Hi, we need a small foldable camera quadcopter with brushless motors for our web shop. It's for people buying their first decent drone, to fly in the living room or in the garden on a calm day. Plan on 200,000 a year. Most returns today either arrive broken from the courier or lose a propeller to a sofa in the first week. So it has to survive a 1 m drop in its padded case and a blade hitting furniture, and the customer should be able to change a blade with a small screwdriver.

Packed, it goes into the pocket of our case, 155 x 155 mm and 80 mm deep, with the battery in and nothing taken off. Keep it under 150 g. It carries nothing but its own camera. Budget 15 W on average in the air and 0.18 hours per charge, so just under eleven minutes. The camera has to swing from level to straight down from the remote, within two seconds, and never touch the ground on landing. It should hold its spot indoors without the pilot's help and be visible at dusk. It works with our 2.4 GHz remote and sends live pictures to a phone over Wi-Fi, in rooms up to 30 °C, also while it sits on a table with the motors off. The battery comes out by hand, must not connect upside down, and charges from an ordinary 5 V micro-USB lead.

The maker is a toy moulder with its own hand assembly line. They want moulds with as few sliding cores as possible, and the line works with screwdrivers and soldering irons.

**Design reasoning**

## What the brief comes down to

At the 150 g limit the weight is 0.15 × 9.81 = 1.47 N, or 0.37 N a rotor in hover. The battery must deliver 15 W × 0.18 h = 2.7 Wh. The hard conflict is size: quiet, frugal hover wants large propellers, and the case pocket is 155 mm square.

Heights below are counted from the seam between the two body shells.

## Getting large propellers into a 155 mm pocket

The motors stand on a 114 mm square and carry 102 mm propellers, which leaves about 11.5 mm between neighbouring discs. Over the discs that is 216 mm.

| Option | Result at the brief's limits |
|---|---|
| One-piece 102 mm propellers, fixed arms | At the best angle still 2 × (57 + 51.2 × 0.707) = 186 mm. Too wide. |
| One-piece propellers that fit | About 85 mm across, on a motor square of about 95 mm. Ideal hover power at 150 g rises from 6.3 to 7.6 W. |
| Folding arms | Fits, but puts four hinges in the lift path and bends the motor leads at every fold. |
| **Fixed arms, hinged blades** | Pods measure 138.6 mm over all. Only the blades stick out, and they fold inward. |

With the hub turned across the arm, both blades swing about 75° toward the body, well inside their travel of 130° each way. The same hinge lets a blade give way when it strikes a sofa.

## Lift, motors and cell

I estimate 130 g, so 1.28 N, or 0.32 N a rotor. Over a 51.2 mm disc radius the ideal hover power is 5.1 W for all four. The video side takes 5 V × 0.5 A = 2.5 W. To stay within 15 W, blades, motors and bridges together must reach at least 5.1 / 12.5 = 41%. With blades at 50%, that asks 82% of motors and bridges, which is a lot at this size.

- **Torque.** At an estimated 9,500 rpm and 50% blade efficiency, hover takes 2.6 mN m a rotor. The motor is rated 4. At 13,500 rpm lift and torque double, to 0.64 N and 5.2 mN m, against a peak of 6.
- **Current.** A 4,800 rpm/V motor gives 2.0 mN m/A, so its peak takes 3 A. The motor allows 3.5 A, but its bridge only those 3 A.
- **Bearings and structure.** Two 5 mm ball bearings carry each shaft. Full lift bends the arm's neck, about 12.8 × 12 mm with 1.4 mm walls, with only 0.64 N × 13 mm = 8.3 N mm, which is well under 1 MPa. Handling and drops govern the arms.

One lithium polymer cell of 900 mAh holds 3.33 Wh. Two in series would need 8.4 V to charge, which a 5 V lead can't give without a step-up converter. The cell allows 18 A and the battery contacts 15 A, against 13 A at full throttle.

## Blades that pull on their hinges

A blade weighs about 0.42 g with its centre 24.5 mm from the shaft. At 13,500 rpm it pulls with 0.00042 × 0.0245 × 1,414² = 21 N. Its eye turns on a 3 mm nylon post. Even if the post stood alone, with the load 1.35 mm above its root, it would see about 11 MPa. A cap supports the post's far end and keeps the blades on. Two screws release it, so a customer can change a blade. The two hands of blade go on opposite diagonals.

## A head that tilts in little width

The head hangs between two cheeks, each 6.6 mm wide. A gear motor 15.8 mm long won't go crosswise into a cheek, so it lies inside the head. Its ten-tooth pinion walks round a fixed gear of seventeen teeth that also forms one trunnion.

The head's weight asks about 0.25 mN m (5 g at 5 mm), and a foam washer that stops rattle adds an estimated 1.7. The drive is rated 5 mN m at the head. A sensor on the other trunnion closes the loop. At 60°/s the full 90° takes 1.5 s.

The skids stand 52 mm below the seam. Halfway through its swing the head's front corner reaches 46 mm, which leaves 6 mm to the ground.

A second camera looks straight down from the carrier. With the barometer and inertial sensor it lets the aircraft hold its spot.

## Battery, boards and their heat

The pack slides in from the rear under the aircraft's back. The cell keeps 1.2 mm to swell in. The latch is a leaf on the outside of the closed lid, and it makes the section stepped: upside down, the pack jams at the mouth well before the contacts.

The main board lies between the battery and the belly, so that a tab cut free in the shell can press its power switch. The video board sits just above the camera plate.

Both boards lose about 3 W by estimate. Rotor wash enters through three slots in the back of each arm and leaves through seven in the camera plate. At 0.1 litre a second, the air warms by 3 / (0.0001 × 1.2 × 1,005) = 25 K. With the motors off there is no wash, so the Wi-Fi processor reads its own temperature and above 80 °C sends only 5 frames a second.

## Pieces at 200,000 a year

This volume pays for a mould for every plastic piece. Draft is mostly 0.5 to 1°, and the shells' screw heads sit in wells that open along the pull. Only the skid, the pack lid and the head shell need slides.

| Pieces | Material | Process | Reason |
|---|---|---|---|
| Shells, skids, tray, pack case and lid, camera housings | ABS | injection moulding | tough, stable in size, takes tapping screws and welding |
| Pod lenses | PC | injection moulding | lets the lights through, and its hooks can bend |
| Hubs, caps, blades | PA6 | injection moulding | survives strikes |
| Tilt gears | acetal | injection moulding | slides well on small teeth |
| Four kinds of circuit board | FR4 | placed and reflowed | – |

Both skids are the same piece. Motors, tilt motor, tilt sensor, power switch, cameras, cell, connectors, foam parts and screws are bought.

## Wires, assembly and service

Five leads run inside each arm, three for the motor and two for the lights. All twenty are soldered by colour on the main board's open face before the battery tray covers it. The head's flex and motor leads run up behind it through a slot in the camera plate.

1. Motors, light boards and lenses go into the lower shell.
2. Main board, soldering, tray, then upper shell.
3. The camera unit is built in the hand, plugged in, hooked at its front and screwed down.
4. Skids, hubs, blades, caps and pack.

The lenses can be prised out at a notch and the light boards lifted, to reach the motor screws.

## Check against the brief

| Target | Verdict |
|---|---|
| 155 × 155 × 80 mm packed | Met: 138.6 × 138.6 × 71.3 mm |
| Under 150 g | 130 g by estimate; to be weighed |
| 15 W average | Missed by 1.7 W: the supply allows for 4.5 A, or 16.7 W. At 130 g, 15 W needs at least 82% from motors and bridges, which is to be tested; see the question at the end |
| 0.18 h | To be tested. At 16.7 W it takes 3.0 of 3.33 Wh |
| Level to straight down in 2 s | Met by calculation: 1.5 s between fixed stops |
| Camera clear of the ground | Met standing on flat ground: 6 mm at the worst angle. Hard landings and grass to be tested |
| Blade change with a screwdriver | Met: two screws, with a fine PH000 driver |
| Battery by hand, not upside down | Met: a thumb frees the latch, and upside down the pack stops 20 mm short |
| 5 V micro-USB, 2.4 GHz remote, Wi-Fi | Remote and Wi-Fi provided for; radio range to be tested. The pack has a window for the micro-USB socket, but socket and charging circuit aren't in the model yet and must be added to its board |
| 1 m drop, blade strikes | To be tested |
| Holding its spot, visibility at dusk | To be tested |
| Pictures at 30 °C, flying and on the table | To be tested |
| Few slides, hand assembly | Slides met: three pieces with slides. Hand assembly open: the pack lid is welded, which screwdrivers and irons can't do. It needs screws instead, or the pack must come finished from a supplier |

Weak spots I accept:

- Full speed needs 2.8 V at the motor before losses, so the climb fades on a cell near 3.0 V.
- Fifty-six screws and twenty-four soldered wires, with those of the aerials and the cell, are a lot of handwork.

Not settled: on the table, picture rate depends on firmware that protects the board. If it drops to 5 frames a second in a 30 °C room, the video board needs a heat spreader, unless you tell me that 5 are enough.

A question for you: may the average in the air be 16.7 W instead of 15 W? If not, the aircraft must lose 130 × (1 − (12.5 / 14.2)^(2/3)) = 11 g before release, at the same efficiency. Where those 11 g come from has to be worked out: the two shells weigh 33 g together, so thinner walls alone would have to take a third of them, and the 1 m drop may not allow that. The model doesn't have this weight saving yet; it still shows the aircraft estimated at 130 g.

design.py (build123d, millimetres) builds the pieces and their assembly, and ends with product, the parts list, where each made piece names the folder of its shop programs. Its other words: bodies: what moves as one, the first standing still; joins: how the copies of a body hold; joints: a tree, each at 0 in the pose drawn; after: joints that move first; holds_by: the pair that keeps a setting, or hand, or load; stops: copies that meet at the end of a range; couples: gears, screws, belts and cables; followers: pushed along until they touch; cables: drawn only; order: each copy with the way it comes from, and how far; show: about six seconds of the product at work; comes_out: pulls right out; limbs: a latch, tab or flap that bends as part of its piece; yearly: how many are made in a year; spec: the ratings, loads, sizes and flows of such a product; drives: what moves each axis; tools: tool points with their payload; balances: it walks, flies, swims or balances. Part 1 of 3:

FILE: design.py
"""Brushless camera quadcopter with folding blades, lying on its back: x right, y toward the camera, z toward the belly."""

import functools
import math

from build123d import *


# ---- Airframe. Heights count from the seam of the shells; on an arm, s runs outward from the centre and t across.
MOTOR_SQUARE = 114
ARM = MOTOR_SQUARE / math.sqrt(2)
ARM_ANGLES = (45, 135, 225, 315)
SHELL_WALL, WALL = 1.4, 1.2  # of the two shells, and of the camera's housings
DRAFT = 1
WAIST = 27.3  # half the body's width between two arms
POD_R = 12.3
NECK_T, NECK_R = 6.4, 5  # half the arm's least width, and the blend into the pod
NECK_S = ARM - math.sqrt((POD_R + NECK_R) ** 2 - (NECK_T + NECK_R) ** 2)
FLANK_PULL = (13, 20)  # how far the arm's flank keeps its heading at the waist and at the neck
# Crest of an arm: s, height, fullness across and upward (0.55 is an ellipse, 1 nearly square)
BELLY = ((0, 14.8, 0.88, 0.8), (12, 14.8, 0.86, 0.76), (24, 14, 0.74, 0.66), (36, 11.8, 0.64, 0.6), (46, 9.5, 0.62, 0.58), (56, 7.5, 0.62, 0.58), (NECK_S, 6.5, 0.62, 0.58), (ARM, 8.5, 0.6, 0.55))
BACK = ((0, 16.4, 0.94, 0.9), (12, 15.8, 0.92, 0.89), (25, 13, 0.84, 0.8), (36, 9.6, 0.7, 0.66), (46, 7.5, 0.66, 0.62), (56, 6.1, 0.66, 0.62), (NECK_S, 5.5, 0.68, 0.64), (ARM, 6.2, 0.85, 0.8))
LIP_IN, LIP_H, LIP_PLAY = 0.75, 0.8, 0.1  # the lower shell's lip, in a rebate of the upper
PLATEAU, BELLY_Z = (34.8, 33.8, 3.5), 15  # flat of the belly: width, length, corner radius; its height
SCOOP = ((64.8, 1), (64.8, 3.2), (54, 5.6), (53.3, 4.2), (56.7, 0.9))  # pointed recess on each side of an arm's crest
SCOOP_DEPTH = 0.9
LEAD_RIB_S, LEAD_SLOT, LEAD_RIB_Z = 50, (5.4, 3), 1  # cross rib whose slot keeps the leads

# Cooling: the rotors' wash goes in through the back of each arm, over both boards, and out through the camera plate
AIR_SLOT_W, AIR_SLOT_PITCH, AIR_SLOT_R = 1.6, 3, 0.7
INLETS, INLET_S = 3, (39.5, 48.5)  # on each arm, between the screw bosses and the cross rib
OUTLETS, OUTLET_Y = 7, (2.4, 6.4)  # under the head, between the mast and the flex's slot

# Tapping screws, 1.4 mm, with the pan heads of JCIS 10-70: type 1, and the wide type 2 where skids and camera lever on them
SCREW_D, SCREW_PITCH, HEAD_D, WIDE_HEAD_D, HEAD_H = 1.4, 0.45, 2, 2.5, 0.5
PILOT_D, CLEAR_D, BOSS_D = 1.1, 1.6, 3.3
WELL_D, WIDE_WELL_D, WELL_BOSS_D = 2.6, 2.8, 4.4  # the wells are widened to pass a PH000 driver
LONG_SCREW, SHORT_SCREW, TRAY_SCREW = 5, 4, 7
SHELL_SCREWS = ((68.4, 0), (37.6, 6.4), (37.6, -6.4))  # s, t

# Pod: the lens, the light board under it, and the floor that carries the motor
LENS_D, LENS_RIM_Z, LENS_CROWN = 12.4, 7.2, 0.5
LENS_GRIP, LENS_PLAY = 2.4, 0.2
HOOK_W, HOOK_T, HOOK_BARB, HOOK_SLIT, HOOK_PLAY = 2.2, 1.05, 0.4, 1.6, 0.2  # two legs of the lens hook under the floor
HOOK_LEAD_IN, HOOK_CURVE = 0.3, 0.2  # chamfer behind a hook's tip, and room for the corners of its curved back
PRISE_W, PRISE_GAP = 2.4, 0.6  # notch in the rim of the lens, for a 2 mm blade
HOOK_ROOM_R = LENS_D / 2 - HOOK_T - HOOK_BARB - HOOK_CURVE - HOOK_PLAY
LIGHT_D, LIGHT_FLAT, LIGHT_T, LIGHT_Z = 11.8, 5.4, 0.8, 2.8
LIGHT_TURN, LIGHT_PAD_R, LIGHT_PAD_GAP = 162, 4.3, 1.7  # heading of the light's leads from the arm's axis
MOTOR_TURN = 205  # heading of the motor's leads
HOOK_TURN = MOTOR_TURN - 90  # the hooks lie in two notches of the motor's base
SHAFT_ROOM_D = 4.6

# Power button: a tab cut free in the belly
BUTTON_Y, BUTTON_D, BUTTON_SLOT, BUTTON_NECK, BUTTON_ROOT_Y, BUTTON_SWING = -15.2, 6.8, 0.5, 3.2, -20.8, 2.7
BUTTON_T = 0.85  # of its neck
SWITCH_Y, SWITCH_H, SWITCH_BODY, SWITCH_TRAVEL, SWITCH_GAP = -13, 2, (4, 3, 1.5), 0.2, 0.15

# Skids
FOOT_S, FOOT_LENGTH, FOOT_WIDTH, FOOT_Z, FOOT_T, FOOT_EDGE_R = 40, 15.4, 8.2, 13.8, 2.6, 0.8
FOOT_BLEND = ((0.4, 1), (0.8, 0.5), (1.7, 0.17), (3.5, -0.05))  # flare of its seat into the arm: distance from the foot, share of the seat's height
FOOT_SCREW_S, FOOT_SEAT_Z, FOOT_PEG_S, PEG_D, PEG_H = 36.5, 15.6, 42.5, 2, 2.2
RAIL_X, RAIL_Z = 32.7, 51.4
PAD_Y, PAD = 27.5, (2.6, 6, 0.6)
# Leg, from foot to rail: inner edge (x, y, z), outer edge (x, y, z), outward bow, thickness
LEG = (((26.2, 22.2, 15.4), (29.8, 34.3, 15.4), 2.9, 2.3), ((27.3, 23.9, 19), (29.8, 34.7, 19), 2.6, 2.3), ((28.7, 26, 24), (30, 35.4, 24), 2.1, 2.3),
       ((30, 28.2, 29), (30.5, 36.3, 29), 1.6, 2.4), ((31, 30.3, 34), (31.2, 37.3, 34), 1.1, 2.6), ((31.8, 32.2, 39), (32, 38.2, 39), 0.6, 2.9),
       ((32.4, 33.5, 43), (32.4, 38.7, 44), 0.2, 3.2), ((32.6, 33.8, 45.6), (32.6, 38.1, 47.6), 0, 3.4), ((RAIL_X, 33.1, 47.3), (RAIL_X, 36, 50.2), 0, 3.4),
       ((RAIL_X, 31.9, 48), (RAIL_X, 33.2, 51.2), 0, 3.4), ((RAIL_X, 30, 48.2), (RAIL_X, 30, RAIL_Z), 0, 3.4))

# ---- Motor, an outrunner 1504, from its mounting face
BELL_D, BELL_GAP, MOTOR_H = 18.2, 1.1, 13
BASE_D, BASE_T, MOUNT_R, TUBE_D, TUBE_H = 15.7, 2.2, 4.5, 6.2, 9.6
STATOR_D, STACK_Z, STACK_H, TEETH, POLES = 15, 4.6, 4, 12, 14
MAGNET_R, RING_R, COVER_Z, COVER_T = 7.7, 8.55, 10.2, 1.3
BEARING = (2, 5, 2.5)  # bore, outside, width
BEARING_ZS = (1.3, TUBE_H - BEARING[2])
STUB_D, STUB_H, SEAT_D, PROP_SCREW_R = 1.5, 3.5, 9.4, 3.3
M2, M2_CLEAR, M2_HEAD_D, M2_HEAD_H = 2, 2.2, 3, 0.6  # JCIS 10-70 type 1 pan head
MOTOR_SCREW, PROP_SCREW = 3.5, 4

# ---- Propeller, from its seat on the motor
PIVOT_R, POST_D, EYE_D, EYE_T, EYE_PLAY = 5.6, 3, 6, 2.4, 0.15
HUB_W, HUB_T, HUB_SEAT_Z, CAP_T, PILLAR_D, POST_SPIGOT = 5.4, 1.9, 1.25, 1.2, 2.9, 0.4
HUB_H = HUB_T + EYE_T + 2 * EYE_PLAY
EYE_Z = HUB_T + EYE_PLAY + EYE_T / 2
# Blade, from its pivot: distance, leading edge, trailing edge, pitch angle, thickness
BLADE = ((2, 1.9, -1.9, 0, 1.9), (4.5, 2.4, -3, 4, 1.6), (8, 3.4, -5.4, 8, 1.25), (13, 4.1, -7.2, 14, 1.05), (19, 4.6, -8, 16.5, 0.95), (25, 4.7, -7.9, 14.5, 0.9),
         (31, 4.4, -7, 12.5, 0.8), (37, 3.8, -5.4, 11, 0.75), (42, 3, -3.6, 9.5, 0.7), (45.6, 2.2, -2.2, 9, 0.65))
BLADE_EDGE, CAMBER = 0.35, 0.03
FOLD = (-130.5, 136.5)  # where a blade A meets its hub
SEAM_Z = MOTOR_H + HUB_H + CAP_T + HEAD_H
# Each rotor: its hand (1 turns about +z), the heading of its hub, and how far its two blades are folded
ROTORS = ((1, 170, (-1, -124)), (-1, 8, (-57, 127)), (1, 108, (-3, 126)), (-1, 162, (12, 125)))

# ---- Main board and battery
BOARD_X, BOARD_Y, BOARD_Z, BOARD_T = 20.5, (-20.5, 22), 6, 1
BOARD_SCREW = (17.8, 17.6)
MOTOR_PAD_X, MOTOR_PAD_YS, LAMP_PAD_YS = 18.9, (13.4, 11, 8.6), (6.3, 4.6)
AERIAL_PAD, WIRE_HOLE, CONTACT_HOLE, CELL_HOLE = (-MOTOR_PAD_X, 0), 0.7, 1.4, 1.3
BARO_AT, BARO_FOAM, BARO_ROOM = (15.2, 0), (4, 4, 1.8), (2.8, 2.8, 1)  # the barometer, its foam cap, and the hollow in that
CELL_PADS = ((-0.9, 16.7), (9.5, 18.8))
PACK_W, PACK_TOP, PACK_H, PACK_FRONT, PACK_WALL, PACK_PLAY = 28, 3.2, 12.4, 23.4, 1, 0.25
PACK_BACK = PACK_TOP - PACK_H
PACK_REAR, PACK_REAR_SAG = -26.8, 2.7  # the rear face follows the waist
TRAY_T, TRAY_REAR, TRAY_WALL_Z = 1, -24.5, -4.5
TRAY_Z, BAY_X = PACK_TOP + PACK_PLAY, PACK_W / 2 + PACK_PLAY
TRAY_EAR_Z = TRAY_Z - 0.2
CELL, CELL_Y, CELL_TAPE = (25, 40, 9), -5.5, 0.2
PACK_BOARD, PACK_BOARD_Y, PACK_BOARD_Z = (25.4, 7.2, 0.8), 18.7, -5.2
STOP_X, STOP_Y, STOP_T, STOP_PLAY = 11.2, 16.1, 1.2, 0.1  # two ribs of the case stand in the board's rear corners and take the push of both plugs
BOARD_SEATS = ((STOP_X - 0.75, STOP_Y), (11.9, 20.8))  # on each side, where case and lid hold the board between them
USB_X, USB_MOUTH = -6.6, (8.6, 3.1)  # micro-USB B; its window's width, and height above the board
CONTACT_X, CONTACT_Y, CONTACT_PITCH, CONTACT = 4.5, 19.4, 4, (0.5, 3.2, 7)  # blade: thickness, width, reach
LATCH_W, LATCH_ROOT_Y, LATCH_DROP, LATCH_T, LATCH_SWING = 20, -9.5, 2.5, (1.3, 0.9), 5.2  # a leaf outside the closed lid; its thickness at root and tip
SLOT_W, PACK_LEAD_IN = 1, 0.7  # the case's slots for the blades; the chamfer at their mouths and round the latch's nose
LATCH_Z = PACK_BACK - LATCH_DROP
CATCH_Z = LATCH_Z - PACK_PLAY
LATCH_BARB_Y, LATCH_BARB, LATCH_BARB_W = -21.7, 0.9, 2
THUMB_W, THUMB_Y, THUMB_RIDGE, PACK_RAIL_X = 12.6, -14, 2.2, 11.6
CHARGE_LAMP = (USB_X - 2.6, PACK_BOARD_Y + 0.5)

# ---- Camera unit
PLATE_W, PLATE_Y, PLATE_R, PLATE_PLAY, PLATE_RISE = 33.6, (-9.5, 12.8), 3.6, 0.15, 2.2
PLATE_Z = BELLY_Z - WALL
EAR_X, EAR_Y, EAR_D, EAR_SEAT_Z, DIMPLE_Y = 11.3, -11.1, 3.8, 14.6, -6.2
TONGUE_X, TONGUE_W, TONGUE_Z = 8, 4.4, 13.3
MAST, MAST_SCREW_X, MAST_SLOT = (17.6, 7.4), 5.9, (7.6, 4.4)
VIDEO_BOARD, VIDEO_Y, VIDEO_Z, VIDEO_SCREW = (28, 17, 0.8), 1.8, 11.8, (11.8, 7.6)
VIDEO_AERIAL_PAD = (6.9, -5.4)
# The camera's flex: 18 tracks at 0.5 mm pitch, 9.5 mm wide. The gear motor's two leads run beside it
RIBBON_X, RIBBON_CORES, RIBBON_PITCH, RIBBON_T, RIBBON_OUT = -1.3, 18, 0.5, 0.2, 4.95  # RIBBON_OUT: where it leaves the head, from the optical axis
RIBBON_W = (RIBBON_CORES + 1) * RIBBON_PITCH
RIBBON_WAY = (RIBBON_X - RIBBON_W / 2 - 1.4, RIBBON_X + RIBBON_W / 2 + 0.4)
RIBBON_SLOT_Y, RIBBON_SLOT = 8.6, 1.8  # in the camera plate
# Side-entry connectors: pitch, width beyond the outer poles, height, depth, and how far the plug stands out
JST_SH, JST_SUR = (1, 3, 2.9, 4.25, 1.95), (0.8, 3, 1.75, 2.7, 0.9)
RIBBON_SOCKET = (12.1, 2, 5.6)  # Hirose FH12: width, height, depth
# The middle of each socket's mouth: one on the main board, the others on the open underside of the video board
MAIN_LINK_AT, VIDEO_LINK_AT, RIBBON_AT = (-4.5, 16.15), (10.2, -0.4), (RIBBON_X, 7.2)
SENSOR_AT, FLOW_AT, TILT_AT = (-4.4, -4.7), (2.6, -4.7), (-10.8, -2.1)
TILT_Y, TILT_Z = 17, 35
CARRIER_X, CARRIER_Y, CARRIER_H, CARRIER_R = 16.8, -8.4, 6.5, 4  # half width, rear face, half height, corner radius
GAP_X, GAP_Y, GAP_R = 11.6, 2.5, 3.2  # the opening for the head
CHEEK_X, CHEEK_R, CHEEK_BLEND = 18.2, 8, 4
ROLL_DISC_D, ROLL_DISC_Y = 12.2, -10.8
FLOW_Y, FLOW_LENS_D, FLOW_BODY = -2.5, 5, (6.5, 3.6)
COVER_SCREWS = ((13.5, FLOW_Y), (14.8, 23.1))
VENT_AT, VENT_D = (13.8, -5.6), 1.7
PIN_AT = (9, -4.4)
HEAD_X, HEAD_Z, HEAD_R = 11, 8, 2.6  # half width, half height, edge radius
HEAD_FRONT, HEAD_SEAM, HEAD_SEAT_Z, HEAD_REAR = 9, -8.8, -9.8, -11.4  # from the tilt axis
HEAD_SCREWS = ((6.6, -5.7), (-6.6, 5.7))  # seen from the front, y toward the body
EYE_LENS_D, EYE_BODY, EYE_Z0 = 7, (8.5, 3.4), 1.8  # front camera
TRUNNION_D, TRUNNION_PLAY, BEARING_X = 4, 0.1, -14.2  # the left bearing is a full bore behind the stop lug, out to BEARING_X
KEY_FLATS, KEY_PINCH, KEY_X = 2.4, 0.04, 15.4
WASHER_D, WASHER_T = 7, 1  # foam, squeezed to 0.6 mm: about 0.8 N and 1.7 mN m of drag against the head's rattle
LUG_W, LUG_R, SENSOR_SHAFT_D, SENSOR_FLAT = 2.6, 5.2, 2.6, 0.7
MODULE, PINION_TEETH, GEAR_TEETH, SHIFT, BACKLASH, GEAR_W, GEAR_X = 0.4, 10, 17, 0.3, 0.07, 2, 7.5
GEAR_CENTRES = MODULE * (PINION_TEETH + GEAR_TEETH) / 2
GEARMOTOR_D, GEARMOTOR_L, GEARMOTOR_X, OUTPUT_D, OUTPUT_FLAT = 6, 15.8, 7.1, 1.5, 0.5
SENSOR, SENSOR_X, CRADLE_XS = (2.2, 7, 7), -15.5, (-7, 3.6)  # the gear motor lies in two cradles


# ---- Shared shapes

def lean(height, degrees=DRAFT):
    return abs(height) * math.tan(math.radians(degrees))


def pin(d, tip, root, degrees=DRAFT):
    """A boss or core pin along z: d across at its tip, wider by the draft at its root."""
    return Solid.make_cone(d / 2, d / 2 + lean(root - tip, degrees), abs(root - tip), Plane((0, 0, tip), (1, 0, 0), (0, 0, root - tip)))


def block(x, y, tip, root, r=0.0, degrees=DRAFT):
    """A rib, pad or pocket along z: x and y are its extents at its tip; it widens by the draft toward its root."""
    with BuildPart() as part:
        for z, more in ((tip, 0), (root, lean(root - tip, degrees))):
            with BuildSketch(Plane.XY.offset(z)), Locations((sum(x) / 2, sum(y) / 2)):
                sizes = (abs(x[1] - x[0]) + 2 * more, abs(y[1] - y[0]) + 2 * more)
                RectangleRounded(*sizes, r + more) if r else Rectangle(*sizes)
        loft(ruled=True)
    return part.part


def span(width, middle=0.0):
    return middle - width / 2, middle + width / 2


def both(x, y):
    return (x, y), (-x, y)


def on_arms(*places):
    return [Rot(0, 0, angle) * Pos(*place) for angle in ARM_ANGLES for place in places]


def read(rows, s):
    """The row at s, on a curve through the rows that is level at both ends and never overshoots."""
    rates = [[(v - u) / (b[0] - a[0]) for u, v in zip(a, b)] for a, b in zip(rows, rows[1:])]
    slopes = [[0] * 4, *([2 * p * q / (p + q) if p * q > 0 else 0 for p, q in zip(a, b)] for a, b in zip(rates, rates[1:])), [0] * 4]
    k = min(sum(s >= row[0] for row in rows), len(rows) - 1) - 1
    step = rows[k + 1][0] - rows[k][0]
    f = (s - rows[k][0]) / step
    return [(1 + 2 * f) * (1 - f) ** 2 * a + f * (1 - f) ** 2 * step * p + f * f * (3 - 2 * f) * b + f * f * (f - 1) * step * q for a, b, p, q in zip(rows[k], rows[k + 1], slopes[k], slopes[k + 1])][1:]


def stations():
    """One flank of an arm, from waist to neck and from neck to pod: a point of the outline, its outward normal, and the s of the crest that it rises to."""
    heading = Vector(1, -1).normalized()
    waist, neck = Vector(1, 1).normalized() * WAIST, Vector(NECK_S, NECK_T)
    edge = Edge.make_bezier(waist, waist + heading * FLANK_PULL[0], neck - Vector(FLANK_PULL[1], 0), neck)
    flank, blend = [], []
    for f in (k / 20 for k in range(21)):
        point, way = edge @ f, edge % f
        start = min(f / 0.3, 1)
        flank.append((point, Vector(-way.Y, way.X), (point.X + point.Y * way.Y / way.X) * (0.06 + 0.94 * start * (2 - start))))
    sweep = math.atan2(ARM - NECK_S, NECK_T + NECK_R)
    for f in (k / 8 for k in range(9)):
        normal = Vector(-math.sin(sweep * f), math.cos(sweep * f))
        blend.append((Vector(NECK_S, NECK_T + NECK_R) - normal * NECK_R, normal, NECK_S + (ARM - NECK_S) * (0.1 * f + 0.9 * math.sin(f * math.pi / 2))))
    return flank, blend


@functools.cache
def hull(crest, side, inset=0.0, past=0.0):
    """Body, arms and pods on one side of the seam (1: the belly), lofted through sections from crest to outline; inset lies inside the skin and runs past the seam."""
    def section(point, normal, s):
        height, across, upward = read(crest, s)
        top, rim = Vector(s, 0, side * (height - inset)), point - normal * inset
        reach = Vector(rim.X - s, rim.Y)
        shoulder = rim - reach.normalized() * lean(upward * height, 1.5) + Vector(0, 0, upward * top.Z)
        return Wire([Edge.make_bezier(top, top + reach * across, shoulder, rim - Vector(0, 0, side * past))])

    flank, blend = ([section(*station) for station in run] for run in stations())
    half = [*Shell.make_loft(flank).faces(), *Shell.make_loft(blend).faces()]
    turn = 2 * math.degrees(math.atan2(NECK_T + NECK_R, NECK_S - ARM))
    pod = Face.revolve(blend[-1].edge(), turn, Axis((ARM, 0, 0), (0, 0, -1)))
    faces = [face.rotate(Axis.Z, angle) for angle in ARM_ANGLES for face in (*half, *(f.mirror(Plane.XZ) for f in half), pod)]
    rim = [e for e in Shell(faces).edges() if all(abs((e @ f).Z + side * past) < 1e-4 for f in (0, 0.5, 1))]
    return Solid(Shell([*faces, Face(Wire(rim))])).fix()


def rim_face(inset):
    """The outline of the seam, inset from the skin."""
    return hull(BELLY, 1, inset).faces().sort_by(Axis.Z)[0]


def bay_mouth():
    """The battery's way in through the rear of both shells, with draft from the seam. Its step for the latch keys the pack: upside down, it stops 20 mm short."""
    with BuildPart() as mouth:
        with BuildSketch(Plane.XZ.offset(20)):
            back, latch = PACK_BACK - PACK_PLAY, LATCH_W / 2 + PACK_PLAY + 0.1
            half = ((latch, CATCH_Z), (latch + 0.05, back), (BAY_X, back), (BAY_X + 0.15, 0), (BAY_X, TRAY_Z))
            Polygon(*half, *((-x, z) for x, z in reversed(half)), align=None)
        extrude(amount=16, dir=(0, -1, 0))
    return mouth.part


def plate_outline(more=0.0):
    with BuildSketch() as outline:
        with Locations((0, sum(PLATE_Y) / 2)):
            RectangleRounded(PLATE_W + 2 * more, PLATE_Y[1] - PLATE_Y[0] + 2 * more, PLATE_R + more)
        with Locations(*both(EAR_X, EAR_Y + 2)):
            SlotCenterToCenter(4, EAR_D + 2 * more, rotation=90)
    return outline.sketch


def foot_pad(more, tip, root, degrees):
    """The oval of a skid's foot, along x."""
    r = FOOT_WIDTH / 2 + more
    return block(span(FOOT_LENGTH + 2 * more), (-r, r), tip, root, r - 0.3, degrees)


@functools.cache
def foot_seat():
    """The oval that a skid's foot stands on, blended into an arm along x."""
    skin = hull(BELLY, 1).rotate(Axis.Z, -ARM_ANGLES[0])
    with BuildSketch() as sole, Locations((FOOT_S, 0)):
        SlotOverall(FOOT_LENGTH, FOOT_WIDTH)
    oval = sole.wire()

    def ring(more, height):
        points = [oval @ (k / 24) + Vector(0, 0, 1).cross(oval % (k / 24)) * more for k in range(24)]
        return Wire([Edge.make_spline([p + Vector(0, 0, height(p)) for p in points], periodic=True, parameters=list(range(25)))])

    def above(share):
        return lambda p: FOOT_Z * share + (1 - share) * max(hit.Z for hit, _ in skin.find_intersection_points(Axis(p, (0, 0, 1))))

    rings, root = [ring(more, above(share)) for more, share in FOOT_BLEND], ring(0, lambda p: 4)
    return Solid(Shell([Face(rings[0]), *Shell.make_loft(rings).faces(), *Shell.make_loft([rings[-1], root], ruled=True).faces(), Face(root)])).fix()


def scoops(more=0.0, depth=SCOOP_DEPTH):
    """The two pointed recesses of one arm, whose floor follows the skin."""
    with BuildPart() as part:
        with BuildSketch() as outline:
            Polygon(*SCOOP, align=None)
            fillet(outline.vertices(), 0.6)
            if more:
                offset(amount=more)
            mirror(about=Plane.XZ)
        extrude(amount=10, dir=(0, 0, 1))
        add(hull(BELLY, 1, depth, 1).rotate(Axis.Z, -ARM_ANGLES[0]), mode=Mode.SUBTRACT)
    return part.part


def scoop_backing():
    """The thicker wall under the recesses of one arm"""
    along = [s for s, _ in SCOOP]
    with BuildPart() as part:
        add(block((min(along) - 1, max(along) + 1), span(20), 0, 10, degrees=0))
        add(hull(BELLY, 1, SHELL_WALL + SCOOP_DEPTH - 0.2, 1).rotate(Axis.Z, -ARM_ANGLES[0]), mode=Mode.SUBTRACT)
    return part.part


def light_notch():
    """Way for the light's leads through the floor and the cup of a pod."""
    return block((LIGHT_PAD_R - 1, LENS_D / 2 + 2.3), span(3.2), LIGHT_Z, -1).rotate(Axis.Z, LIGHT_TURN)


def hook_ways(top, bottom, more=0.0):
    """Room for the two hooks of a lens to pass and to bend."""
    way = block((HOOK_ROOM_R - more, LENS_D / 2 + 0.5), span(HOOK_W + 2 * (HOOK_PLAY + more)), bottom, top, 0.5, 0.5)
    return [way.rotate(Axis.Z, HOOK_TURN + half) for half in (0, 180)]


def tongue_pockets():
    return [block(span(TONGUE_W + 0.8, x), (PLATE_Y[1] - 3, PLATE_Y[1] + 2.2), TONGUE_Z + 0.1, 11) for x in (TONGUE_X, -TONGUE_X)]


def button_hinge():
    """Thins the neck of the button's tab from inside"""
    with BuildPart() as pocket:
        add(block(span(BUTTON_NECK + BUTTON_SLOT), (BUTTON_ROOT_Y - 0.4, BUTTON_Y - BUTTON_D / 2 + 1), BELLY_Z, 10, degrees=0))
        add(hull(BELLY, 1, BUTTON_T, 1), mode=Mode.INTERSECT)
    return pocket.part


def motor_screw_places():
    return [Rot(0, 0, MOTOR_TURN + turn) * Pos(MOUNT_R, 0) for turn in (45, 225)]


# ---- Airframe

@functools.cache
def lens_cup():
    """The hollow under a lens: three lugs carry the light board, clear of the motor's screws, and a key meets its flat."""
    with BuildPart() as cup:
        with BuildSketch(Plane.XZ):
            r, mouth = LENS_D / 2, LIGHT_Z + LIGHT_T + LENS_GRIP
            Polygon((0, -0.5), (r - lean(mouth + 0.5, 0.5), -0.5), (r, mouth), (r + lean(12 - mouth, 4), 12), (0, 12), align=None)
        revolve(axis=Axis.Z)
        add(Pos(0, 0, SHELL_WALL - 2) * Cylinder(LENS_D, 4, mode=Mode.PRIVATE) - hook_ways(SHELL_WALL + 1, -3), mode=Mode.SUBTRACT)  # the floor
        with Locations(*[Rot(0, 0, LIGHT_TURN + turn) for turn in (45, 180, 230)]):
            add(block((LIGHT_FLAT - 0.6, LENS_D), span(1.6), LIGHT_Z, 0), mode=Mode.SUBTRACT)
        with Locations(Rot(0, 0, LIGHT_TURN + 180)):
            add(block((LIGHT_FLAT + 0.1, LENS_D), span(3.2), LIGHT_Z + LIGHT_T - 0.1, 0), mode=Mode.SUBTRACT)
    return cup.part


def belly_bosses():
    """All that stands inside the lower shell"""
    with BuildPart() as arm:
        add(block(span(1, LEAD_RIB_S), span(20), LEAD_RIB_Z, 12))
        add(block(span(4, LEAD_RIB_S), span(LEAD_SLOT[0]), LEAD_RIB_Z + LEAD_SLOT[1], 0, degrees=3), mode=Mode.SUBTRACT)
        with Locations((ARM, 0)):
            add(pin(LENS_D + 2.4, 0, 10))
        with Locations(SHELL_SCREWS):
            add(pin(WELL_BOSS_D, 0, 13))
        with Locations([(s, t + math.copysign(2.4, t)) for s, t in SHELL_SCREWS if t]):
            add(block(span(2.4), span(2.6), 0.3, 13))  # ties each well to the flank
        for s, d in ((FOOT_SCREW_S, BOSS_D), (FOOT_PEG_S, PEG_D + 2.2)):
            with Locations((s, 0)):
                add(pin(d, FOOT_Z - 4.2, 15))
    with BuildPart() as bosses:
        add(block(span(PLATE_W + 1.6), (PLATE_Y[0] - 1.1, PLATE_Y[1] + 1.2), PLATE_Z - 1.5, 16, PLATE_R))  # ledge under the camera plate
        with Locations(*both(EAR_X, EAR_Y)):
            add(pin(BOSS_D + 0.9, PLATE_Z - 3.6, 16))
        with GridLocations(2 * BOARD_SCREW[0], 2 * BOARD_SCREW[1], 2, 2):
            add(pin(BOSS_D, BOARD_Z + BOARD_T, 15))
        with Locations((0, SWITCH_Y)):
            add(pin(1.8, BOARD_Z + BOARD_T + SWITCH_H + SWITCH_GAP, 15))  # the button's plunger
        with Locations(on_arms((0, 0))):
            add(arm.part)
    return bosses.part


@functools.cache
def make_lower_shell():
    with BuildPart() as room:
        add(hull(BELLY, 1, SHELL_WALL, 1.5))
        with Locations(on_arms((FOOT_S, 0))):
            add(foot_pad(-0.9, FOOT_Z - SHELL_WALL, 6, 6))
        with Locations(on_arms((0, 0))):
            add(scoop_backing(), mode=Mode.SUBTRACT)
        add(belly_bosses(), mode=Mode.SUBTRACT)
    with BuildPart() as holes:  # made from inside
        with Locations(on_arms((ARM, 0))):
            add([light_notch(), pin(SHAFT_ROOM_D, 2, -1), *(place * pin(M2_CLEAR, 2, -1, 0.5) for place in motor_screw_places())])
        with Locations(on_arms(*SHELL_SCREWS)):
            add(pin(CLEAR_D, 2, -1, 0.5))
        with GridLocations(2 * BOARD_SCREW[0], 2 * BOARD_SCREW[1], 2, 2):
            add(pin(PILOT_D, BOARD_Z + 5.6, BOARD_Z, 0.5))
        add([bay_mouth(), *tongue_pockets(), button_hinge()])
    with BuildPart() as shell:
        add(hull(BELLY, 1))
        extrude(rim_face(LIP_IN), LIP_H, dir=(0, 0, -1))
        add(block(span(PLATEAU[0]), span(PLATEAU[1]), BELLY_Z, BELLY_Z - 3, PLATEAU[2], 48))
        with Locations((0, BUTTON_Y)):
            add(pin(BUTTON_D - 0.4, BELLY_Z, BELLY_Z - 2, 3))  # the button's pad
        with Locations(on_arms((0, 0))):
            add(foot_seat())
            add(scoops(), mode=Mode.SUBTRACT)
        add(belly_hollows(), mode=Mode.SUBTRACT)
        add(room.part, mode=Mode.SUBTRACT)
        add(holes.part, mode=Mode.SUBTRACT)
    return shell.part


@functools.cache
def belly_hollows():
    """All that is sunk into the belly from outside: screw wells, lens cups, the camera plate's recess and the button's slot."""
    with BuildPart() as hollows:
        with Locations(on_arms(*SHELL_SCREWS)):
            add(pin(WELL_D, SHELL_WALL, 16, 0.6))
        with Locations(on_arms((ARM, 0))):
            add(lens_cup())
        with Locations(on_arms((FOOT_SCREW_S, 0))):
            add(pin(PILOT_D, FOOT_Z - 4.5, 16, 0.5))
        with Locations(on_arms((FOOT_PEG_S, 0))):
            add(pin(PEG_D + 0.1, FOOT_Z - PEG_H - 1, 16))
        extrude(Pos(0, 0, PLATE_Z) * plate_outline(PLATE_PLAY), 3)
        add(block(span(PLATE_W - 3.6), (PLATE_Y[0] + 1.6, PLATE_Y[1] - 1.4), 11, 16, PLATE_R - 1.6))
        with Locations(*both(TONGUE_X, 0)):
            add(block(span(TONGUE_W + 0.4), (PLATE_Y[1] - 4, PLATE_Y[1] + PLATE_PLAY), 11, 14.5, degrees=0))
        with Locations(*both(EAR_X, EAR_Y)):
            add(pin(PILOT_D, PLATE_Z - 4, 16, 0.5))
        with BuildSketch(Plane.XY.offset(11)):
            for more, mode in ((BUTTON_SLOT, Mode.ADD), (0, Mode.SUBTRACT)):
                with Locations((0, BUTTON_Y)):
                    Circle(BUTTON_D / 2 + more, mode=mode)
                    Rectangle(BUTTON_NECK + 2 * more, BUTTON_Y - BUTTON_ROOT_Y, align=(Align.CENTER, Align.MAX), mode=mode)
        extrude(amount=5)
    return hollows.part


def motor_openings():
    with BuildPart() as openings:
        with Locations(on_arms((ARM, 0))):
            add(pin(BELL_D + 2 * BELL_GAP, -1, -9))
    return openings.part


def thumb_notch(more=0.0):
    """Lets a fingertip onto the battery's latch, in front of its ridge"""
    return block(span(THUMB_W + 2 * more), (-WAIST - 8, THUMB_Y + more), CATCH_Z, -20, 5 + more)


def air_inlets():
    """Slots along the back of each arm, under the blades"""
    with BuildPart() as arm, GridLocations(0, AIR_SLOT_PITCH, 1, INLETS):
        add(block(INLET_S, span(AIR_SLOT_W), -11, -3, AIR_SLOT_R))
    return [place * slot for place in on_arms((0, 0)) for slot in arm.solids()]


def make_upper_shell():
    bay_z = PACK_BACK - PACK_PLAY
    with BuildPart() as room:
        add(hull(BACK, -1, SHELL_WALL, 1.5))
        with Locations(on_arms(*SHELL_SCREWS)):
            add(pin(BOSS_D, 0, -13), mode=Mode.SUBTRACT)
        with Locations(on_arms(*[(s, t + math.copysign(2.6, t)) for s, t in SHELL_SCREWS if t])):
            add(block(span(1), span(3.4), -1.4, -13), mode=Mode.SUBTRACT)
        with Locations(on_arms((LEAD_RIB_S, 0))):
            add(block(span(1), span(20), -3.4, -12), mode=Mode.SUBTRACT)
        with Locations(*both(PACK_RAIL_X, 0)):
            add(block(span(1.2), span(2 * WAIST + 4), bay_z, -17), mode=Mode.SUBTRACT)  # rails for the pack's back
        add(block(span(2 * PACK_RAIL_X), (-WAIST - 2, LATCH_BARB_Y - 0.3), CATCH_Z, -17), mode=Mode.SUBTRACT)  # catch for the latch
        add(thumb_notch(1.1), mode=Mode.SUBTRACT)  # wall round the thumb's notch
    with BuildPart() as shell:
        add(hull(BACK, -1))
        add(room.part, mode=Mode.SUBTRACT)
        with BuildPart(mode=Mode.SUBTRACT):  # rebate for the lip
            extrude(Pos(0, 0, 1) * rim_face(LIP_IN - LIP_PLAY), 1 + LIP_H + 0.2, dir=(0, 0, -1))
            with Locations(on_arms(*SHELL_SCREWS)):
                add(pin(BOSS_D + 0.4, 2, -2), mode=Mode.SUBTRACT)
        add([bay_mouth(), thumb_notch(), motor_openings(), *air_inlets()], mode=Mode.SUBTRACT)
        with Locations(on_arms(*SHELL_SCREWS)):
            add(pin(PILOT_D, SHELL_WALL - LONG_SCREW - 0.6, 1, 0.5), mode=Mode.SUBTRACT)
    return shell.part


def hook_strip(x=span(2 * LENS_D)):
    """The strip of a lens's skirt that is left long, as its two hooks."""
    return block(x, span(HOOK_W - 0.1), -LIGHT_Z - LIGHT_T - 2, LENS_GRIP + 1, degrees=0.5)


def hook_slits():
    return block(span(2 * LENS_D), span(HOOK_W + 2 * HOOK_SLIT), LENS_GRIP, -1)


def prise_window():
    """Opens the skirt of a lens under its notch, so that a blade gets beneath the crown."""
    return block(span(PRISE_W + 0.4), (-LENS_D, 0), LENS_GRIP + 0.2, -1)


def make_lens():
    """Smoked; from the face that lies on the light board. The backs of its barbs slope, so that it can be prised out at its notch."""
    r, floor = (LENS_D - LENS_PLAY) / 2, -LIGHT_Z - LIGHT_T
    height = LENS_RIM_Z + floor
    with BuildPart() as lens:
        with BuildSketch(Plane.XZ):
            with BuildLine():
                Polyline((r - HOOK_T - 0.07, height - 0.9), (r - HOOK_T, floor), (r - HOOK_T + HOOK_LEAD_IN, floor - 1.4), (r - 0.2, floor - 1.4), (r + HOOK_BARB, floor - 0.5), (r + HOOK_BARB, floor - 0.3),
                         (r, floor - 0.05), (r - lean(LENS_RIM_Z, 0.5), height - 0.3), (r - 0.2, height - 0.1))
                TangentArc((0, height + LENS_CROWN), (r - 0.2, height - 0.1), tangent=(1, 0))
                Line((0, height + LENS_CROWN), (0, height + LENS_CROWN - 1.05))
                TangentArc((0, height + LENS_CROWN - 1.05), (r - HOOK_T - 0.07, height - 0.9), tangent=(1, 0))
            make_face()
        revolve(axis=Axis.Z)
        add(block(span(2 * LENS_D), span(2 * LENS_D), 0, 2 * floor) + hook_slits() - hook_strip(), mode=Mode.SUBTRACT)
        add([prise_window(), block(span(PRISE_W), (-LENS_D, PRISE_GAP - r), 1, 5)], mode=Mode.SUBTRACT)
    return lens.part


def leg_section(inner, outer, bow, thick):
    """A bowed strip with rounded edges, between two edge points."""
    inner, outer, x = Vector(inner), Vector(outer), Vector(1, 0, 0)
    along = (outer - inner).normalized() * 0.55
    a, b, half = inner + along, outer - along, 0.5 * thick - 0.12 * bow - 0.06
    edges = [Edge.make_bezier(a + x * half * side, *(a + (b - a) * f + x * (half * side + (bow + (thick / 2 - half) * side) * 4 / 3) for f in (0.36, 0.72)), b + x * half * side) for side in (1, -1)]
    for end, tip in ((b, outer), (a, inner)):
        edges.append(Edge.make_bezier(end + x * half, *[tip + x * half] * 2, *[tip - x * half] * 2, end - x * half))
    return Wire(edges)


def foot_places(s, z=0.0):
    return [Rot(0, 0, angle) * Pos(s, 0, z) for angle in (45, -45)]


def make_skid():
    with BuildPart() as foot:
        with Locations(foot_places(FOOT_S)[0]):
            add(foot_pad(0, FOOT_Z + FOOT_T + 0.5, FOOT_Z, 4))
        with Locations((LEG[0][1][0] - 1.5, 0, FOOT_Z + FOOT_T - 50)):
            Cylinder(50, 4 * FOOT_S, rotation=(90, 0, 0), mode=Mode.INTERSECT)  # crowned, for draft
        fillet(foot.faces().filter_by(GeomType.CYLINDER).sort_by(Axis.Z)[-1].edges(), FOOT_EDGE_R)
    with BuildPart() as skid:
        sections = [leg_section(*row) for row in LEG]
        add([Solid.make_loft(sections), foot.part])
        with Locations(foot_places(FOOT_PEG_S)[0]):
            add(pin(PEG_D - 0.1, FOOT_Z - PEG_H, FOOT_Z + 0.5))
        with Locations(foot_places(FOOT_SCREW_S)[0]):
            add([pin(WIDE_WELL_D, FOOT_SEAT_Z, FOOT_SEAT_Z + 2), pin(CLEAR_D, FOOT_SEAT_Z + 1, FOOT_Z - 1, 0.5)], mode=Mode.SUBTRACT)
        mirror(about=Plane.XZ)
        extrude(Face(sections[-1]), 2 * LEG[-1][0][1], dir=(0, -1, 0))  # rail
        with Locations((RAIL_X, PAD_Y), (RAIL_X, -PAD_Y)):
            add(block(span(PAD[0] - 0.2), span(PAD[1]), RAIL_Z + PAD[2], RAIL_Z - 0.8, degrees=6))
    return skid.part


# ---- Screws

def micro_screw(d, length, head_d, head_h, point):
    with BuildPart() as screw:
        Cylinder(head_d / 2, head_h, align=(Align.CENTER, Align.CENTER, Align.MIN))
        fillet(screw.edges().sort_by(Axis.Z)[-1], head_h / 2)
        Cylinder(d / 2, length, align=(Align.CENTER, Align.CENTER, Align.MAX))
        chamfer(screw.edges().sort_by(Axis.Z)[0], point)
        with BuildSketch(Plane.XY.offset(head_h)):
            Rectangle(0.6 * head_d, 0.35)
            Rectangle(0.35, 0.6 * head_d)
        extrude(amount=-0.75 * head_h, mode=Mode.SUBTRACT)
    return screw.part


def make_long_screw():
    return micro_screw(SCREW_D, LONG_SCREW, HEAD_D, HEAD_H, 0.35)


def make_wide_screw():
    return micro_screw(SCREW_D, LONG_SCREW, WIDE_HEAD_D, HEAD_H, 0.35)


def make_short_screw():
    return micro_screw(SCREW_D, SHORT_SCREW, HEAD_D, HEAD_H, 0.35)


def make_tray_screw():
    return micro_screw(SCREW_D, TRAY_SCREW, HEAD_D, HEAD_H, 0.35)


def make_motor_screw():
    return micro_screw(M2, MOTOR_SCREW, M2_HEAD_D, M2_HEAD_H, 0.2)


def make_propeller_screw():
    return micro_screw(M2, PROP_SCREW, M2_HEAD_D, M2_HEAD_H, 0.2)


# ---- Motor; its leads leave along +x

def make_motor_base():
    with BuildPart() as base:
        with BuildSketch():
            Circle(BASE_D / 2)
            with PolarLocations(BASE_D / 2 - 0.6, 4):
                Circle(2.9, mode=Mode.SUBTRACT)
            with PolarLocations(MOUNT_R, 4, 45):
                Circle(M2 / 2, mode=Mode.SUBTRACT)
        extrude(amount=BASE_T)
        Cylinder(TUBE_D / 2, TUBE_H, align=(Align.CENTER, Align.CENTER, Align.MIN))
        Cylinder(BEARING[1] / 2 - 0.4, 3 * TUBE_H, mode=Mode.SUBTRACT)
        with Locations((0, 0, BEARING_ZS[0] + BEARING[2] - 3), (0, 0, BEARING_ZS[1] + 3)):
            Cylinder(BEARING[1] / 2, 6, mode=Mode.SUBTRACT)
    return base.part


def make_motor_bearing():
    bore, outside, width = BEARING
    with BuildPart() as bearing:
        with BuildSketch(Plane.XZ):
            with Locations((bore / 2, 0)):
                Rectangle((outside - bore) / 2, width, align=Align.MIN)
            with Locations(((bore + outside) / 4, 0), ((bore + outside) / 4, width)):
                Rectangle(0.7, 0.3, mode=Mode.SUBTRACT)  # shields
        revolve(axis=Axis.Z)
    return bearing.part


def stator_outline():
    with BuildSketch() as outline:
        Circle(STATOR_D / 2)
        Circle(STATOR_D / 2 - 0.55, mode=Mode.SUBTRACT)
        with PolarLocations(STATOR_D / 2, TEETH, 180 / TEETH):
            Rectangle(2, 0.9, mode=Mode.SUBTRACT)
        with PolarLocations(5.3, TEETH):
            Rectangle(3.8, 1)
        Circle(TUBE_D / 2 + 0.9)
        Circle(TUBE_D / 2, mode=Mode.SUBTRACT)
    return outline.sketch


def make_motor_stator():
    with BuildPart() as stator:
        extrude(Pos(0, 0, STACK_Z) * stator_outline(), STACK_H, dir=(0, 0, 1))
    return stator.part


def make_motor_windings():
    with BuildPart() as coil:
        for r, width in ((4.1, 1.9), (6.75, 2.9)):
            with BuildSketch(Plane.YZ.offset(r)), Locations((0, STACK_Z + STACK_H / 2)):
                RectangleRounded(width, STACK_H + width - 0.6, 0.45 * width)
        loft()
        with Locations((5.5, 0, STACK_Z + STACK_H / 2)):
            Box(4, 1, STACK_H, mode=Mode.SUBTRACT)
    with BuildPart() as windings:
        with PolarLocations(0, TEETH):
            add(coil.part)
        with Locations((0, 0, STACK_Z - 0.8)):  # the wires that join the coils
            Cylinder(6, 0.8)
            Cylinder(4.9, 0.8, mode=Mode.SUBTRACT)
    return windings.part


def make_motor_magnets():
    with BuildPart() as magnets:
        with Locations((0, 0, STACK_Z + STACK_H / 2)):
            Cylinder(RING_R, STACK_H + 0.6)
            Cylinder(MAGNET_R, STACK_H + 0.6, mode=Mode.SUBTRACT)
            with PolarLocations(MAGNET_R, POLES):
                Box(1.3, 0.7, STACK_H + 1, mode=Mode.SUBTRACT)  # gaps, down to the bed of glue
    return magnets.part


def make_motor_bell():
    top, shaft = COVER_Z + COVER_T, BEARING[0] / 2
    with BuildPart() as bell:
        with BuildSketch(Plane.XZ):
            Polygon((0, 0.4), (shaft, 0.4), (shaft, BEARING_ZS[0] - 0.45), (0.75, BEARING_ZS[0] - 0.45), (0.75, BEARING_ZS[0]), (shaft, BEARING_ZS[0]), (shaft, TUBE_H), (1.4, TUBE_H), (1.4, COVER_Z),
                    (RING_R, COVER_Z), (RING_R, STACK_Z - 1), (BELL_D / 2, STACK_Z - 1), (BELL_D / 2, top - 0.7), (BELL_D / 2 - 0.7, top), (SEAT_D / 2 + 0.3, top), (SEAT_D / 2, MOTOR_H),
                    (STUB_D / 2, MOTOR_H), (STUB_D / 2, MOTOR_H + STUB_H - 0.2), (STUB_D / 2 - 0.2, MOTOR_H + STUB_H), (0, MOTOR_H + STUB_H), align=None)
        revolve(axis=Axis.Z)
        with BuildSketch(Plane.XY.offset(COVER_Z)):
            Circle(7.9)
            Circle(5.4, mode=Mode.SUBTRACT)
            with PolarLocations(6, 6):
                Rectangle(5, 1.6, mode=Mode.SUBTRACT)  # spokes between the air windows
            with Locations((0, PROP_SCREW_R), (0, -PROP_SCREW_R)):
                Circle(M2 / 2)
        extrude(amount=MOTOR_H - COVER_Z, mode=Mode.SUBTRACT)
    return bell.part


def make_motor_clip():
    with BuildPart() as clip:
        with BuildSketch(Plane.XY.offset(BEARING_ZS[0] - 0.4)):
            Circle(1.9)
            Circle(0.75, mode=Mode.SUBTRACT)
            with Locations((1.3, 0)):
                Rectangle(2, 1.25, mode=Mode.SUBTRACT)
        extrude(amount=0.4)
    return clip.part


# ---- Propeller; z points away from the motor

def hub_outline():
    with BuildSketch() as outline:
        SlotCenterToCenter(2 * PIVOT_R, HUB_W)
    return outline.sketch


def make_hub():
    with BuildPart() as hub:
        with BuildSketch() as plate:
            add(hub_outline())
            SlotCenterToCenter(2 * PROP_SCREW_R, M2_HEAD_D + 1.8, rotation=90)
            fillet([v for v in plate.vertices() if abs(v.X) < PIVOT_R - 1 and abs(v.Y) < PROP_SCREW_R - 0.1], 0.5)
        extrude(amount=HUB_T)
        with Locations(*both(PIVOT_R, 0)):
            add(pin(POST_D - 0.05, HUB_H + POST_SPIGOT, HUB_T, 0.5))
        chamfer(hub.edges().group_by(Axis.Z)[-1], 0.2)
        add(pin(PILLAR_D, HUB_H, HUB_T, 0.5))  # carries the cap and stops the blades
        with Locations(*both(PIVOT_R, 0)):
            Hole(PILOT_D / 2)
        with Locations((0, PROP_SCREW_R, HUB_T), (0, -PROP_SCREW_R, HUB_T)):
            CounterBoreHole(M2_CLEAR / 2, M2_HEAD_D / 2 + 0.1, HUB_T - HUB_SEAT_Z)
        Hole(STUB_D / 2 + 0.03)  # pilot on the motor's 1.5 mm shaft
    return hub.part


def make_hub_cap():
    with BuildPart() as cap:
        extrude(hub_outline(), CAP_T, dir=(0, 0, 1))
        with Locations(*both(PIVOT_R, 0)):
            add(pin(POST_D + 0.1, POST_SPIGOT, -1), mode=Mode.SUBTRACT)
            Hole(CLEAR_D / 2)
    return cap.part


def blade_camber(lead, trail, pitch):
    return CAMBER * (lead - trail) * min(pitch / 14, 1)


def blade_edges(hand, x, lead, trail, pitch):
    """The middles of the leading and of the trailing edge."""
    return [Vector(x, -hand * y, y * math.tan(math.radians(pitch))) for y in (lead, trail)]


def blade(hand):
    def section(x, lead, trail, pitch, thick):
        a, b = blade_edges(hand, x, lead, trail, pitch)
        edge, camber = max(BLADE_EDGE, thick - 0.85) / 2, blade_camber(lead, trail, pitch)
        sides = [Edge.make_bezier(a + Vector(0, 0, side * edge), *(a + (b - a) * f + Vector(0, 0, side * edge + share * (camber + side * (thick / 2 - edge))) for f, share in ((0.2, 1.55), (0.6, 1.1))), b + Vector(0, 0, side * edge)) for side in (1, -1)]
        return Wire([sides[0], Edge.make_line(sides[0] @ 1, sides[1] @ 1), sides[1], Edge.make_line(sides[1] @ 0, sides[0] @ 0)])

    with BuildPart() as part:
        add(Solid.make_loft([section(*row) for row in BLADE]))
        Cylinder(EYE_D / 2, EYE_T)
        Hole(POST_D / 2 + 0.1)
    return part.part


def make_blade_a():
    return blade(1)


def make_blade_b():
    return blade(-1)


# ---- Boards, tray and battery

def wire_pads():
    """Main board: for each arm, the three pads of its motor and the two of its light."""
    return [[(sx * MOTOR_PAD_X, sy * y) for y in MOTOR_PAD_YS + LAMP_PAD_YS] for sx, sy in ((1, 1), (-1, 1), (-1, -1), (1, -1))]


def contact_pins():
    return [(CONTACT_X + side * CONTACT_PITCH / 2, CONTACT_Y) for side in (1, -1)]


def make_main_board():
    with BuildPart() as board:
        with BuildSketch():
            with Locations((0, sum(BOARD_Y) / 2)):
                RectangleRounded(2 * BOARD_X, BOARD_Y[1] - BOARD_Y[0], 2)
            with GridLocations(2 * BOARD_SCREW[0], 2 * BOARD_SCREW[1], 2, 2):
                Circle(CLEAR_D / 2, mode=Mode.SUBTRACT)
            with Locations(contact_pins()):
                Circle(CONTACT_HOLE / 2, mode=Mode.SUBTRACT)
            with Locations(AERIAL_PAD, *[pad for arm in wire_pads() for pad in arm]):
                Circle(WIRE_HOLE / 2, mode=Mode.SUBTRACT)
        extrude(amount=BOARD_T)
    return board.part


def make_barometer_foam():
    """Keeps the cooling air off the barometer; it is stuck to the board by its rim."""
    with BuildPart() as foam:
        Box(*BARO_FOAM, align=(Align.CENTER, Align.CENTER, Align.MIN))
        Box(*BARO_ROOM, align=(Align.CENTER, Align.CENTER, Align.MIN), mode=Mode.SUBTRACT)
    return foam.part


def make_light_board():
    """Clocked by its flat, and notched for the hooks of the lens."""
    with BuildPart() as board:
        with BuildSketch():
            Circle(LIGHT_D / 2)
            with Locations((-LIGHT_FLAT, 0)):
                Rectangle(2, LIGHT_D, align=(Align.MAX, Align.CENTER), mode=Mode.SUBTRACT)
            with Locations((LIGHT_PAD_R, LIGHT_PAD_GAP / 2), (LIGHT_PAD_R, -LIGHT_PAD_GAP / 2)):
                Circle(WIRE_HOLE / 2, mode=Mode.SUBTRACT)
            with PolarLocations(HOOK_ROOM_R + 1.5, 2, HOOK_TURN - LIGHT_TURN):
                RectangleRounded(3, HOOK_W + 2 * HOOK_PLAY, 0.5, mode=Mode.SUBTRACT)
        extrude(amount=LIGHT_T)
    return board.part

def make_video_board():
    with BuildPart() as board:
        with BuildSketch():
            with Locations((0, VIDEO_Y)):
                RectangleRounded(*VIDEO_BOARD[:2], 1.5)
            with Locations((sum(RIBBON_WAY) / 2, RIBBON_SLOT_Y + 0.4)):
                RectangleRounded(RIBBON_WAY[1] - RIBBON_WAY[0] + 1, 4, 0.6, align=(Align.CENTER, Align.MIN), mode=Mode.SUBTRACT)  # way for the flex
            with Locations(*both(*VIDEO_SCREW)):
                Circle(CLEAR_D / 2, mode=Mode.SUBTRACT)
            with Locations(VIDEO_AERIAL_PAD):
                Circle(WIRE_HOLE / 2, mode=Mode.SUBTRACT)
        extrude(amount=VIDEO_BOARD[2])
    return board.part


def make_pack_board():
    with BuildPart() as board:
        with BuildSketch():
            with Locations((0, PACK_BOARD_Y)):
                RectangleRounded(*PACK_BOARD[:2], 0.8)
            with Locations(*both(STOP_X - STOP_PLAY + 2, STOP_Y + STOP_T / 2 + STOP_PLAY - 2)):
                RectangleRounded(4, 4, 0.5, mode=Mode.SUBTRACT)  # shoulders for the case's ribs
            with Locations(contact_pins()):
                Circle(CONTACT_HOLE / 2, mode=Mode.SUBTRACT)
            with Locations(CELL_PADS):
                Circle(CELL_HOLE / 2, mode=Mode.SUBTRACT)
        extrude(amount=PACK_BOARD[2])
    return board.part


def make_switch_body():
    with BuildPart() as body:
        Box(*SWITCH_BODY, align=(Align.CENTER, Align.CENTER, Align.MIN))
        with Locations((0, 0, SWITCH_BODY[2])):
            Hole(0.95, 0.8)
    return body.part


def make_switch_button():
    with BuildPart() as button:
        with Locations((0, 0, SWITCH_H)):
            Cylinder(0.9, SWITCH_H - SWITCH_BODY[2] + 0.8 - SWITCH_TRAVEL, align=(Align.CENTER, Align.CENTER, Align.MAX))
    return button.part


def jst_socket(series, poles):
    """From the middle of its mouth on the board, which faces +y."""
    pitch, ends, height, depth, _ = series
    width = (poles - 1) * pitch + ends
    with BuildPart() as socket:
        Box(width, depth, height, align=(Align.CENTER, Align.MAX, Align.MIN))
        with Locations((0, 0, height / 2)):
            Box(width - 1.5, 1.4 * depth, 0.6 * height, mode=Mode.SUBTRACT)
            with Locations((0, 0, 0.3 * height)):
                Box(0.8, 1.4 * depth, 0.2 * height, mode=Mode.SUBTRACT)  # keyway
    return socket.part


def jst_plug(series, poles):
    pitch, ends, height, depth, out = series
    width = (poles - 1) * pitch + ends
    with BuildPart() as plug, Locations((0, 0, height / 2)):
        Box(width - 1, out, 0.8 * height, align=(Align.CENTER, Align.MIN, Align.CENTER))
        Box(width - 1.46, 0.7 * depth, 0.6 * height, align=(Align.CENTER, Align.MAX, Align.CENTER))
        with Locations((0, 0, 0.3 * height)):
            Box(0.7, 0.7 * depth, 0.16 * height, align=(Align.CENTER, Align.MAX, Align.CENTER))
    return plug.part


def make_link_socket():
    return jst_socket(JST_SH, 4)


def make_link_plug():
    return jst_plug(JST_SH, 4)


def make_tilt_socket():
    return jst_socket(JST_SUR, 2)


def make_tilt_plug():
    return jst_plug(JST_SUR, 2)


def make_sensor_socket():
    return jst_socket(JST_SUR, 3)


def make_sensor_plug():
    return jst_plug(JST_SUR, 3)


def make_flow_socket():
    return jst_socket(JST_SUR, 4)


def make_flow_plug():
    return jst_plug(JST_SUR, 4)


def make_ribbon_socket():
    width, height, depth = RIBBON_SOCKET
    with BuildPart() as socket:
        Box(width, depth, height, align=(Align.CENTER, Align.MAX, Align.MIN))
        with Locations((0, 0, height / 2)):
            Box(RIBBON_W + 0.1, 6, 0.4, mode=Mode.SUBTRACT)
    return socket.part


def make_battery_header():
    with BuildPart() as header:
        Box(CONTACT_PITCH + 3.6, CONTACT[1] + 1, 1.4, align=(Align.CENTER, Align.CENTER, Align.MAX))
        with Locations(*both(CONTACT_PITCH / 2, 0)):
            Box(*CONTACT, align=(Align.CENTER, Align.CENTER, Align.MAX))
            Cylinder(CONTACT_HOLE / 2 - 0.1, BOARD_T + 0.6, align=(Align.CENTER, Align.CENTER, Align.MIN))
    return header.part


def make_battery_socket():
    height = PACK_TOP - PACK_WALL - 0.6 - PACK_BOARD_Z - PACK_BOARD[2]
    floor = BOARD_Z - CONTACT[2] - 0.4 - PACK_BOARD_Z - PACK_BOARD[2]
    with BuildPart() as socket:
        Box(CONTACT_PITCH + 3.6, 5, height, align=(Align.CENTER, Align.CENTER, Align.MIN))
        with BuildSketch(Plane.XY.offset(floor)), Locations(*both(CONTACT_PITCH / 2, 0)):
            half = CONTACT[0] / 2
            Polygon((-half, -2), (half, -2), (half, 1.7), (half + 0.5, 2.6), (-half - 0.5, 2.6), (-half, 1.7), align=None)
        extrude(amount=height, mode=Mode.SUBTRACT)
        with Locations(*both(CONTACT_PITCH / 2, 0)):
            Cylinder(CONTACT_HOLE / 2 - 0.1, PACK_BOARD[2] + 0.6, align=(Align.CENTER, Align.CENTER, Align.MAX))
    return socket.part


def make_cell():
    with BuildPart() as cell:
        Box(*CELL)
        fillet(cell.edges().filter_by(Axis.Y), 2.6)
        fillet(cell.faces().sort_by(Axis.Y)[0].edges(), 1)
        with Locations((0, CELL[1] / 2, 2.5)):
            Box(CELL[0] + 2, 7, CELL[2], mode=Mode.SUBTRACT)  # the terrace with the protection board
    return cell.part


def make_cell_tape():
    with BuildPart() as tape:
        Box(CELL[0] - 8, CELL[1] - 14, CELL_TAPE, align=(Align.CENTER, Align.CENTER, Align.MAX))
    return tape.part


def make_tray():
    top = TRAY_Z + TRAY_T
    front = PACK_FRONT + TRAY_T
    with BuildPart() as tray:
        add(block(span(2 * (BAY_X + TRAY_T)), (TRAY_REAR, front), TRAY_WALL_Z, top, degrees=0.6))
        with Locations([Rot(0, 0, turn) * Pos(BOARD_SCREW[0], side * BOARD_SCREW[1]) for turn in (0, 180) for side in (1, -1)]):
            add(block((-3, 2), span(4), TRAY_EAR_Z, top, 1.2))
            add(pin(BOSS_D, BOARD_Z, top - 0.2))
            Hole(CLEAR_D / 2, 20)
        add(block(span(2 * BAY_X), (TRAY_REAR - 2, PACK_FRONT + 0.02), TRAY_Z, TRAY_WALL_Z - 1, degrees=0.6), mode=Mode.SUBTRACT)
        with Locations(contact_pins()):
            add(block(span(1.4), span(CONTACT[1] + 1), top + 1, TRAY_Z - 1), mode=Mode.SUBTRACT)
    return tray.part


def pack_outline(inset):
    x, front, rear = PACK_W / 2 - inset, PACK_FRONT - inset, PACK_REAR + inset
    sag = PACK_REAR_SAG * (2 * x / PACK_W) ** 2
    with BuildSketch() as outline:
        with BuildLine():
            Polyline((x, rear - sag), (x, front), (-x, front), (-x, rear - sag))
            ThreePointArc((-x, rear - sag), (0, rear), (x, rear - sag))
        make_face()
        fillet(outline.vertices(), 1.6 - inset)
    return outline.sketch


def pack_body(inset, top, rim):
    """The pack's outline, inset, with draft from its rim."""
    with BuildPart() as body:
        loft([Pos(0, 0, rim) * pack_outline(inset), Pos(0, 0, top) * pack_outline(inset + lean(top - rim, 0.6))], ruled=True)
    return body.part


def pack_windows():
    """Slots for the two blades, in the floor and the front of the case. Their mouths flare, and steer the pack onto the blades."""
    floor, flare = BOARD_Z - CONTACT[2] - 0.5, span((SLOT_W / 2 + PACK_LEAD_IN) * math.sqrt(2))
    with BuildPart() as windows:
        for x, y in contact_pins():
            add(block(span(SLOT_W, x), (y - CONTACT[1] / 2 - 0.5, PACK_FRONT + 1), floor, PACK_TOP + 1))
            with Locations(Pos(x, PACK_FRONT) * Rot(0, 0, 45)):
                add(block(flare, flare, floor, PACK_TOP + 1))
    return windows.solids()


def usb_notch():
    """Open to the rim of the case, so that the board drops straight in; a tab of the lid closes it."""
    return block(span(USB_MOUTH[0], USB_X), (PACK_FRONT - PACK_WALL - 0.5, PACK_FRONT + 1), PACK_BOARD_Z + PACK_BOARD[2] + USB_MOUTH[1], PACK_BACK)


def make_pack_case():
    rim, roof, board_top = PACK_BACK + PACK_WALL, PACK_TOP - PACK_WALL / 2, PACK_BOARD_Z + PACK_BOARD[2]
    with BuildPart() as ribs:
        add(block((STOP_X, PACK_W / 2 - 0.6), span(STOP_T, STOP_Y), PACK_BOARD_Z - 1.6, roof, 0.4, 0.5))
        for x, y in BOARD_SEATS:
            add(block((x - 0.5, PACK_W / 2 - 0.6), span(0.9, y), board_top, roof, degrees=0.5))  # ledges for the board
        mirror(about=Plane.YZ)
    with BuildPart() as case:
        add(pack_body(0, PACK_TOP, rim))
        fillet(case.faces().sort_by(Axis.Z)[-1].edges(), 0.9)
        add(pack_body(PACK_WALL, PACK_TOP - PACK_WALL, rim), mode=Mode.SUBTRACT)
        add(ribs.part)
        add([*pack_windows(), usb_notch()], mode=Mode.SUBTRACT)
    return case.part
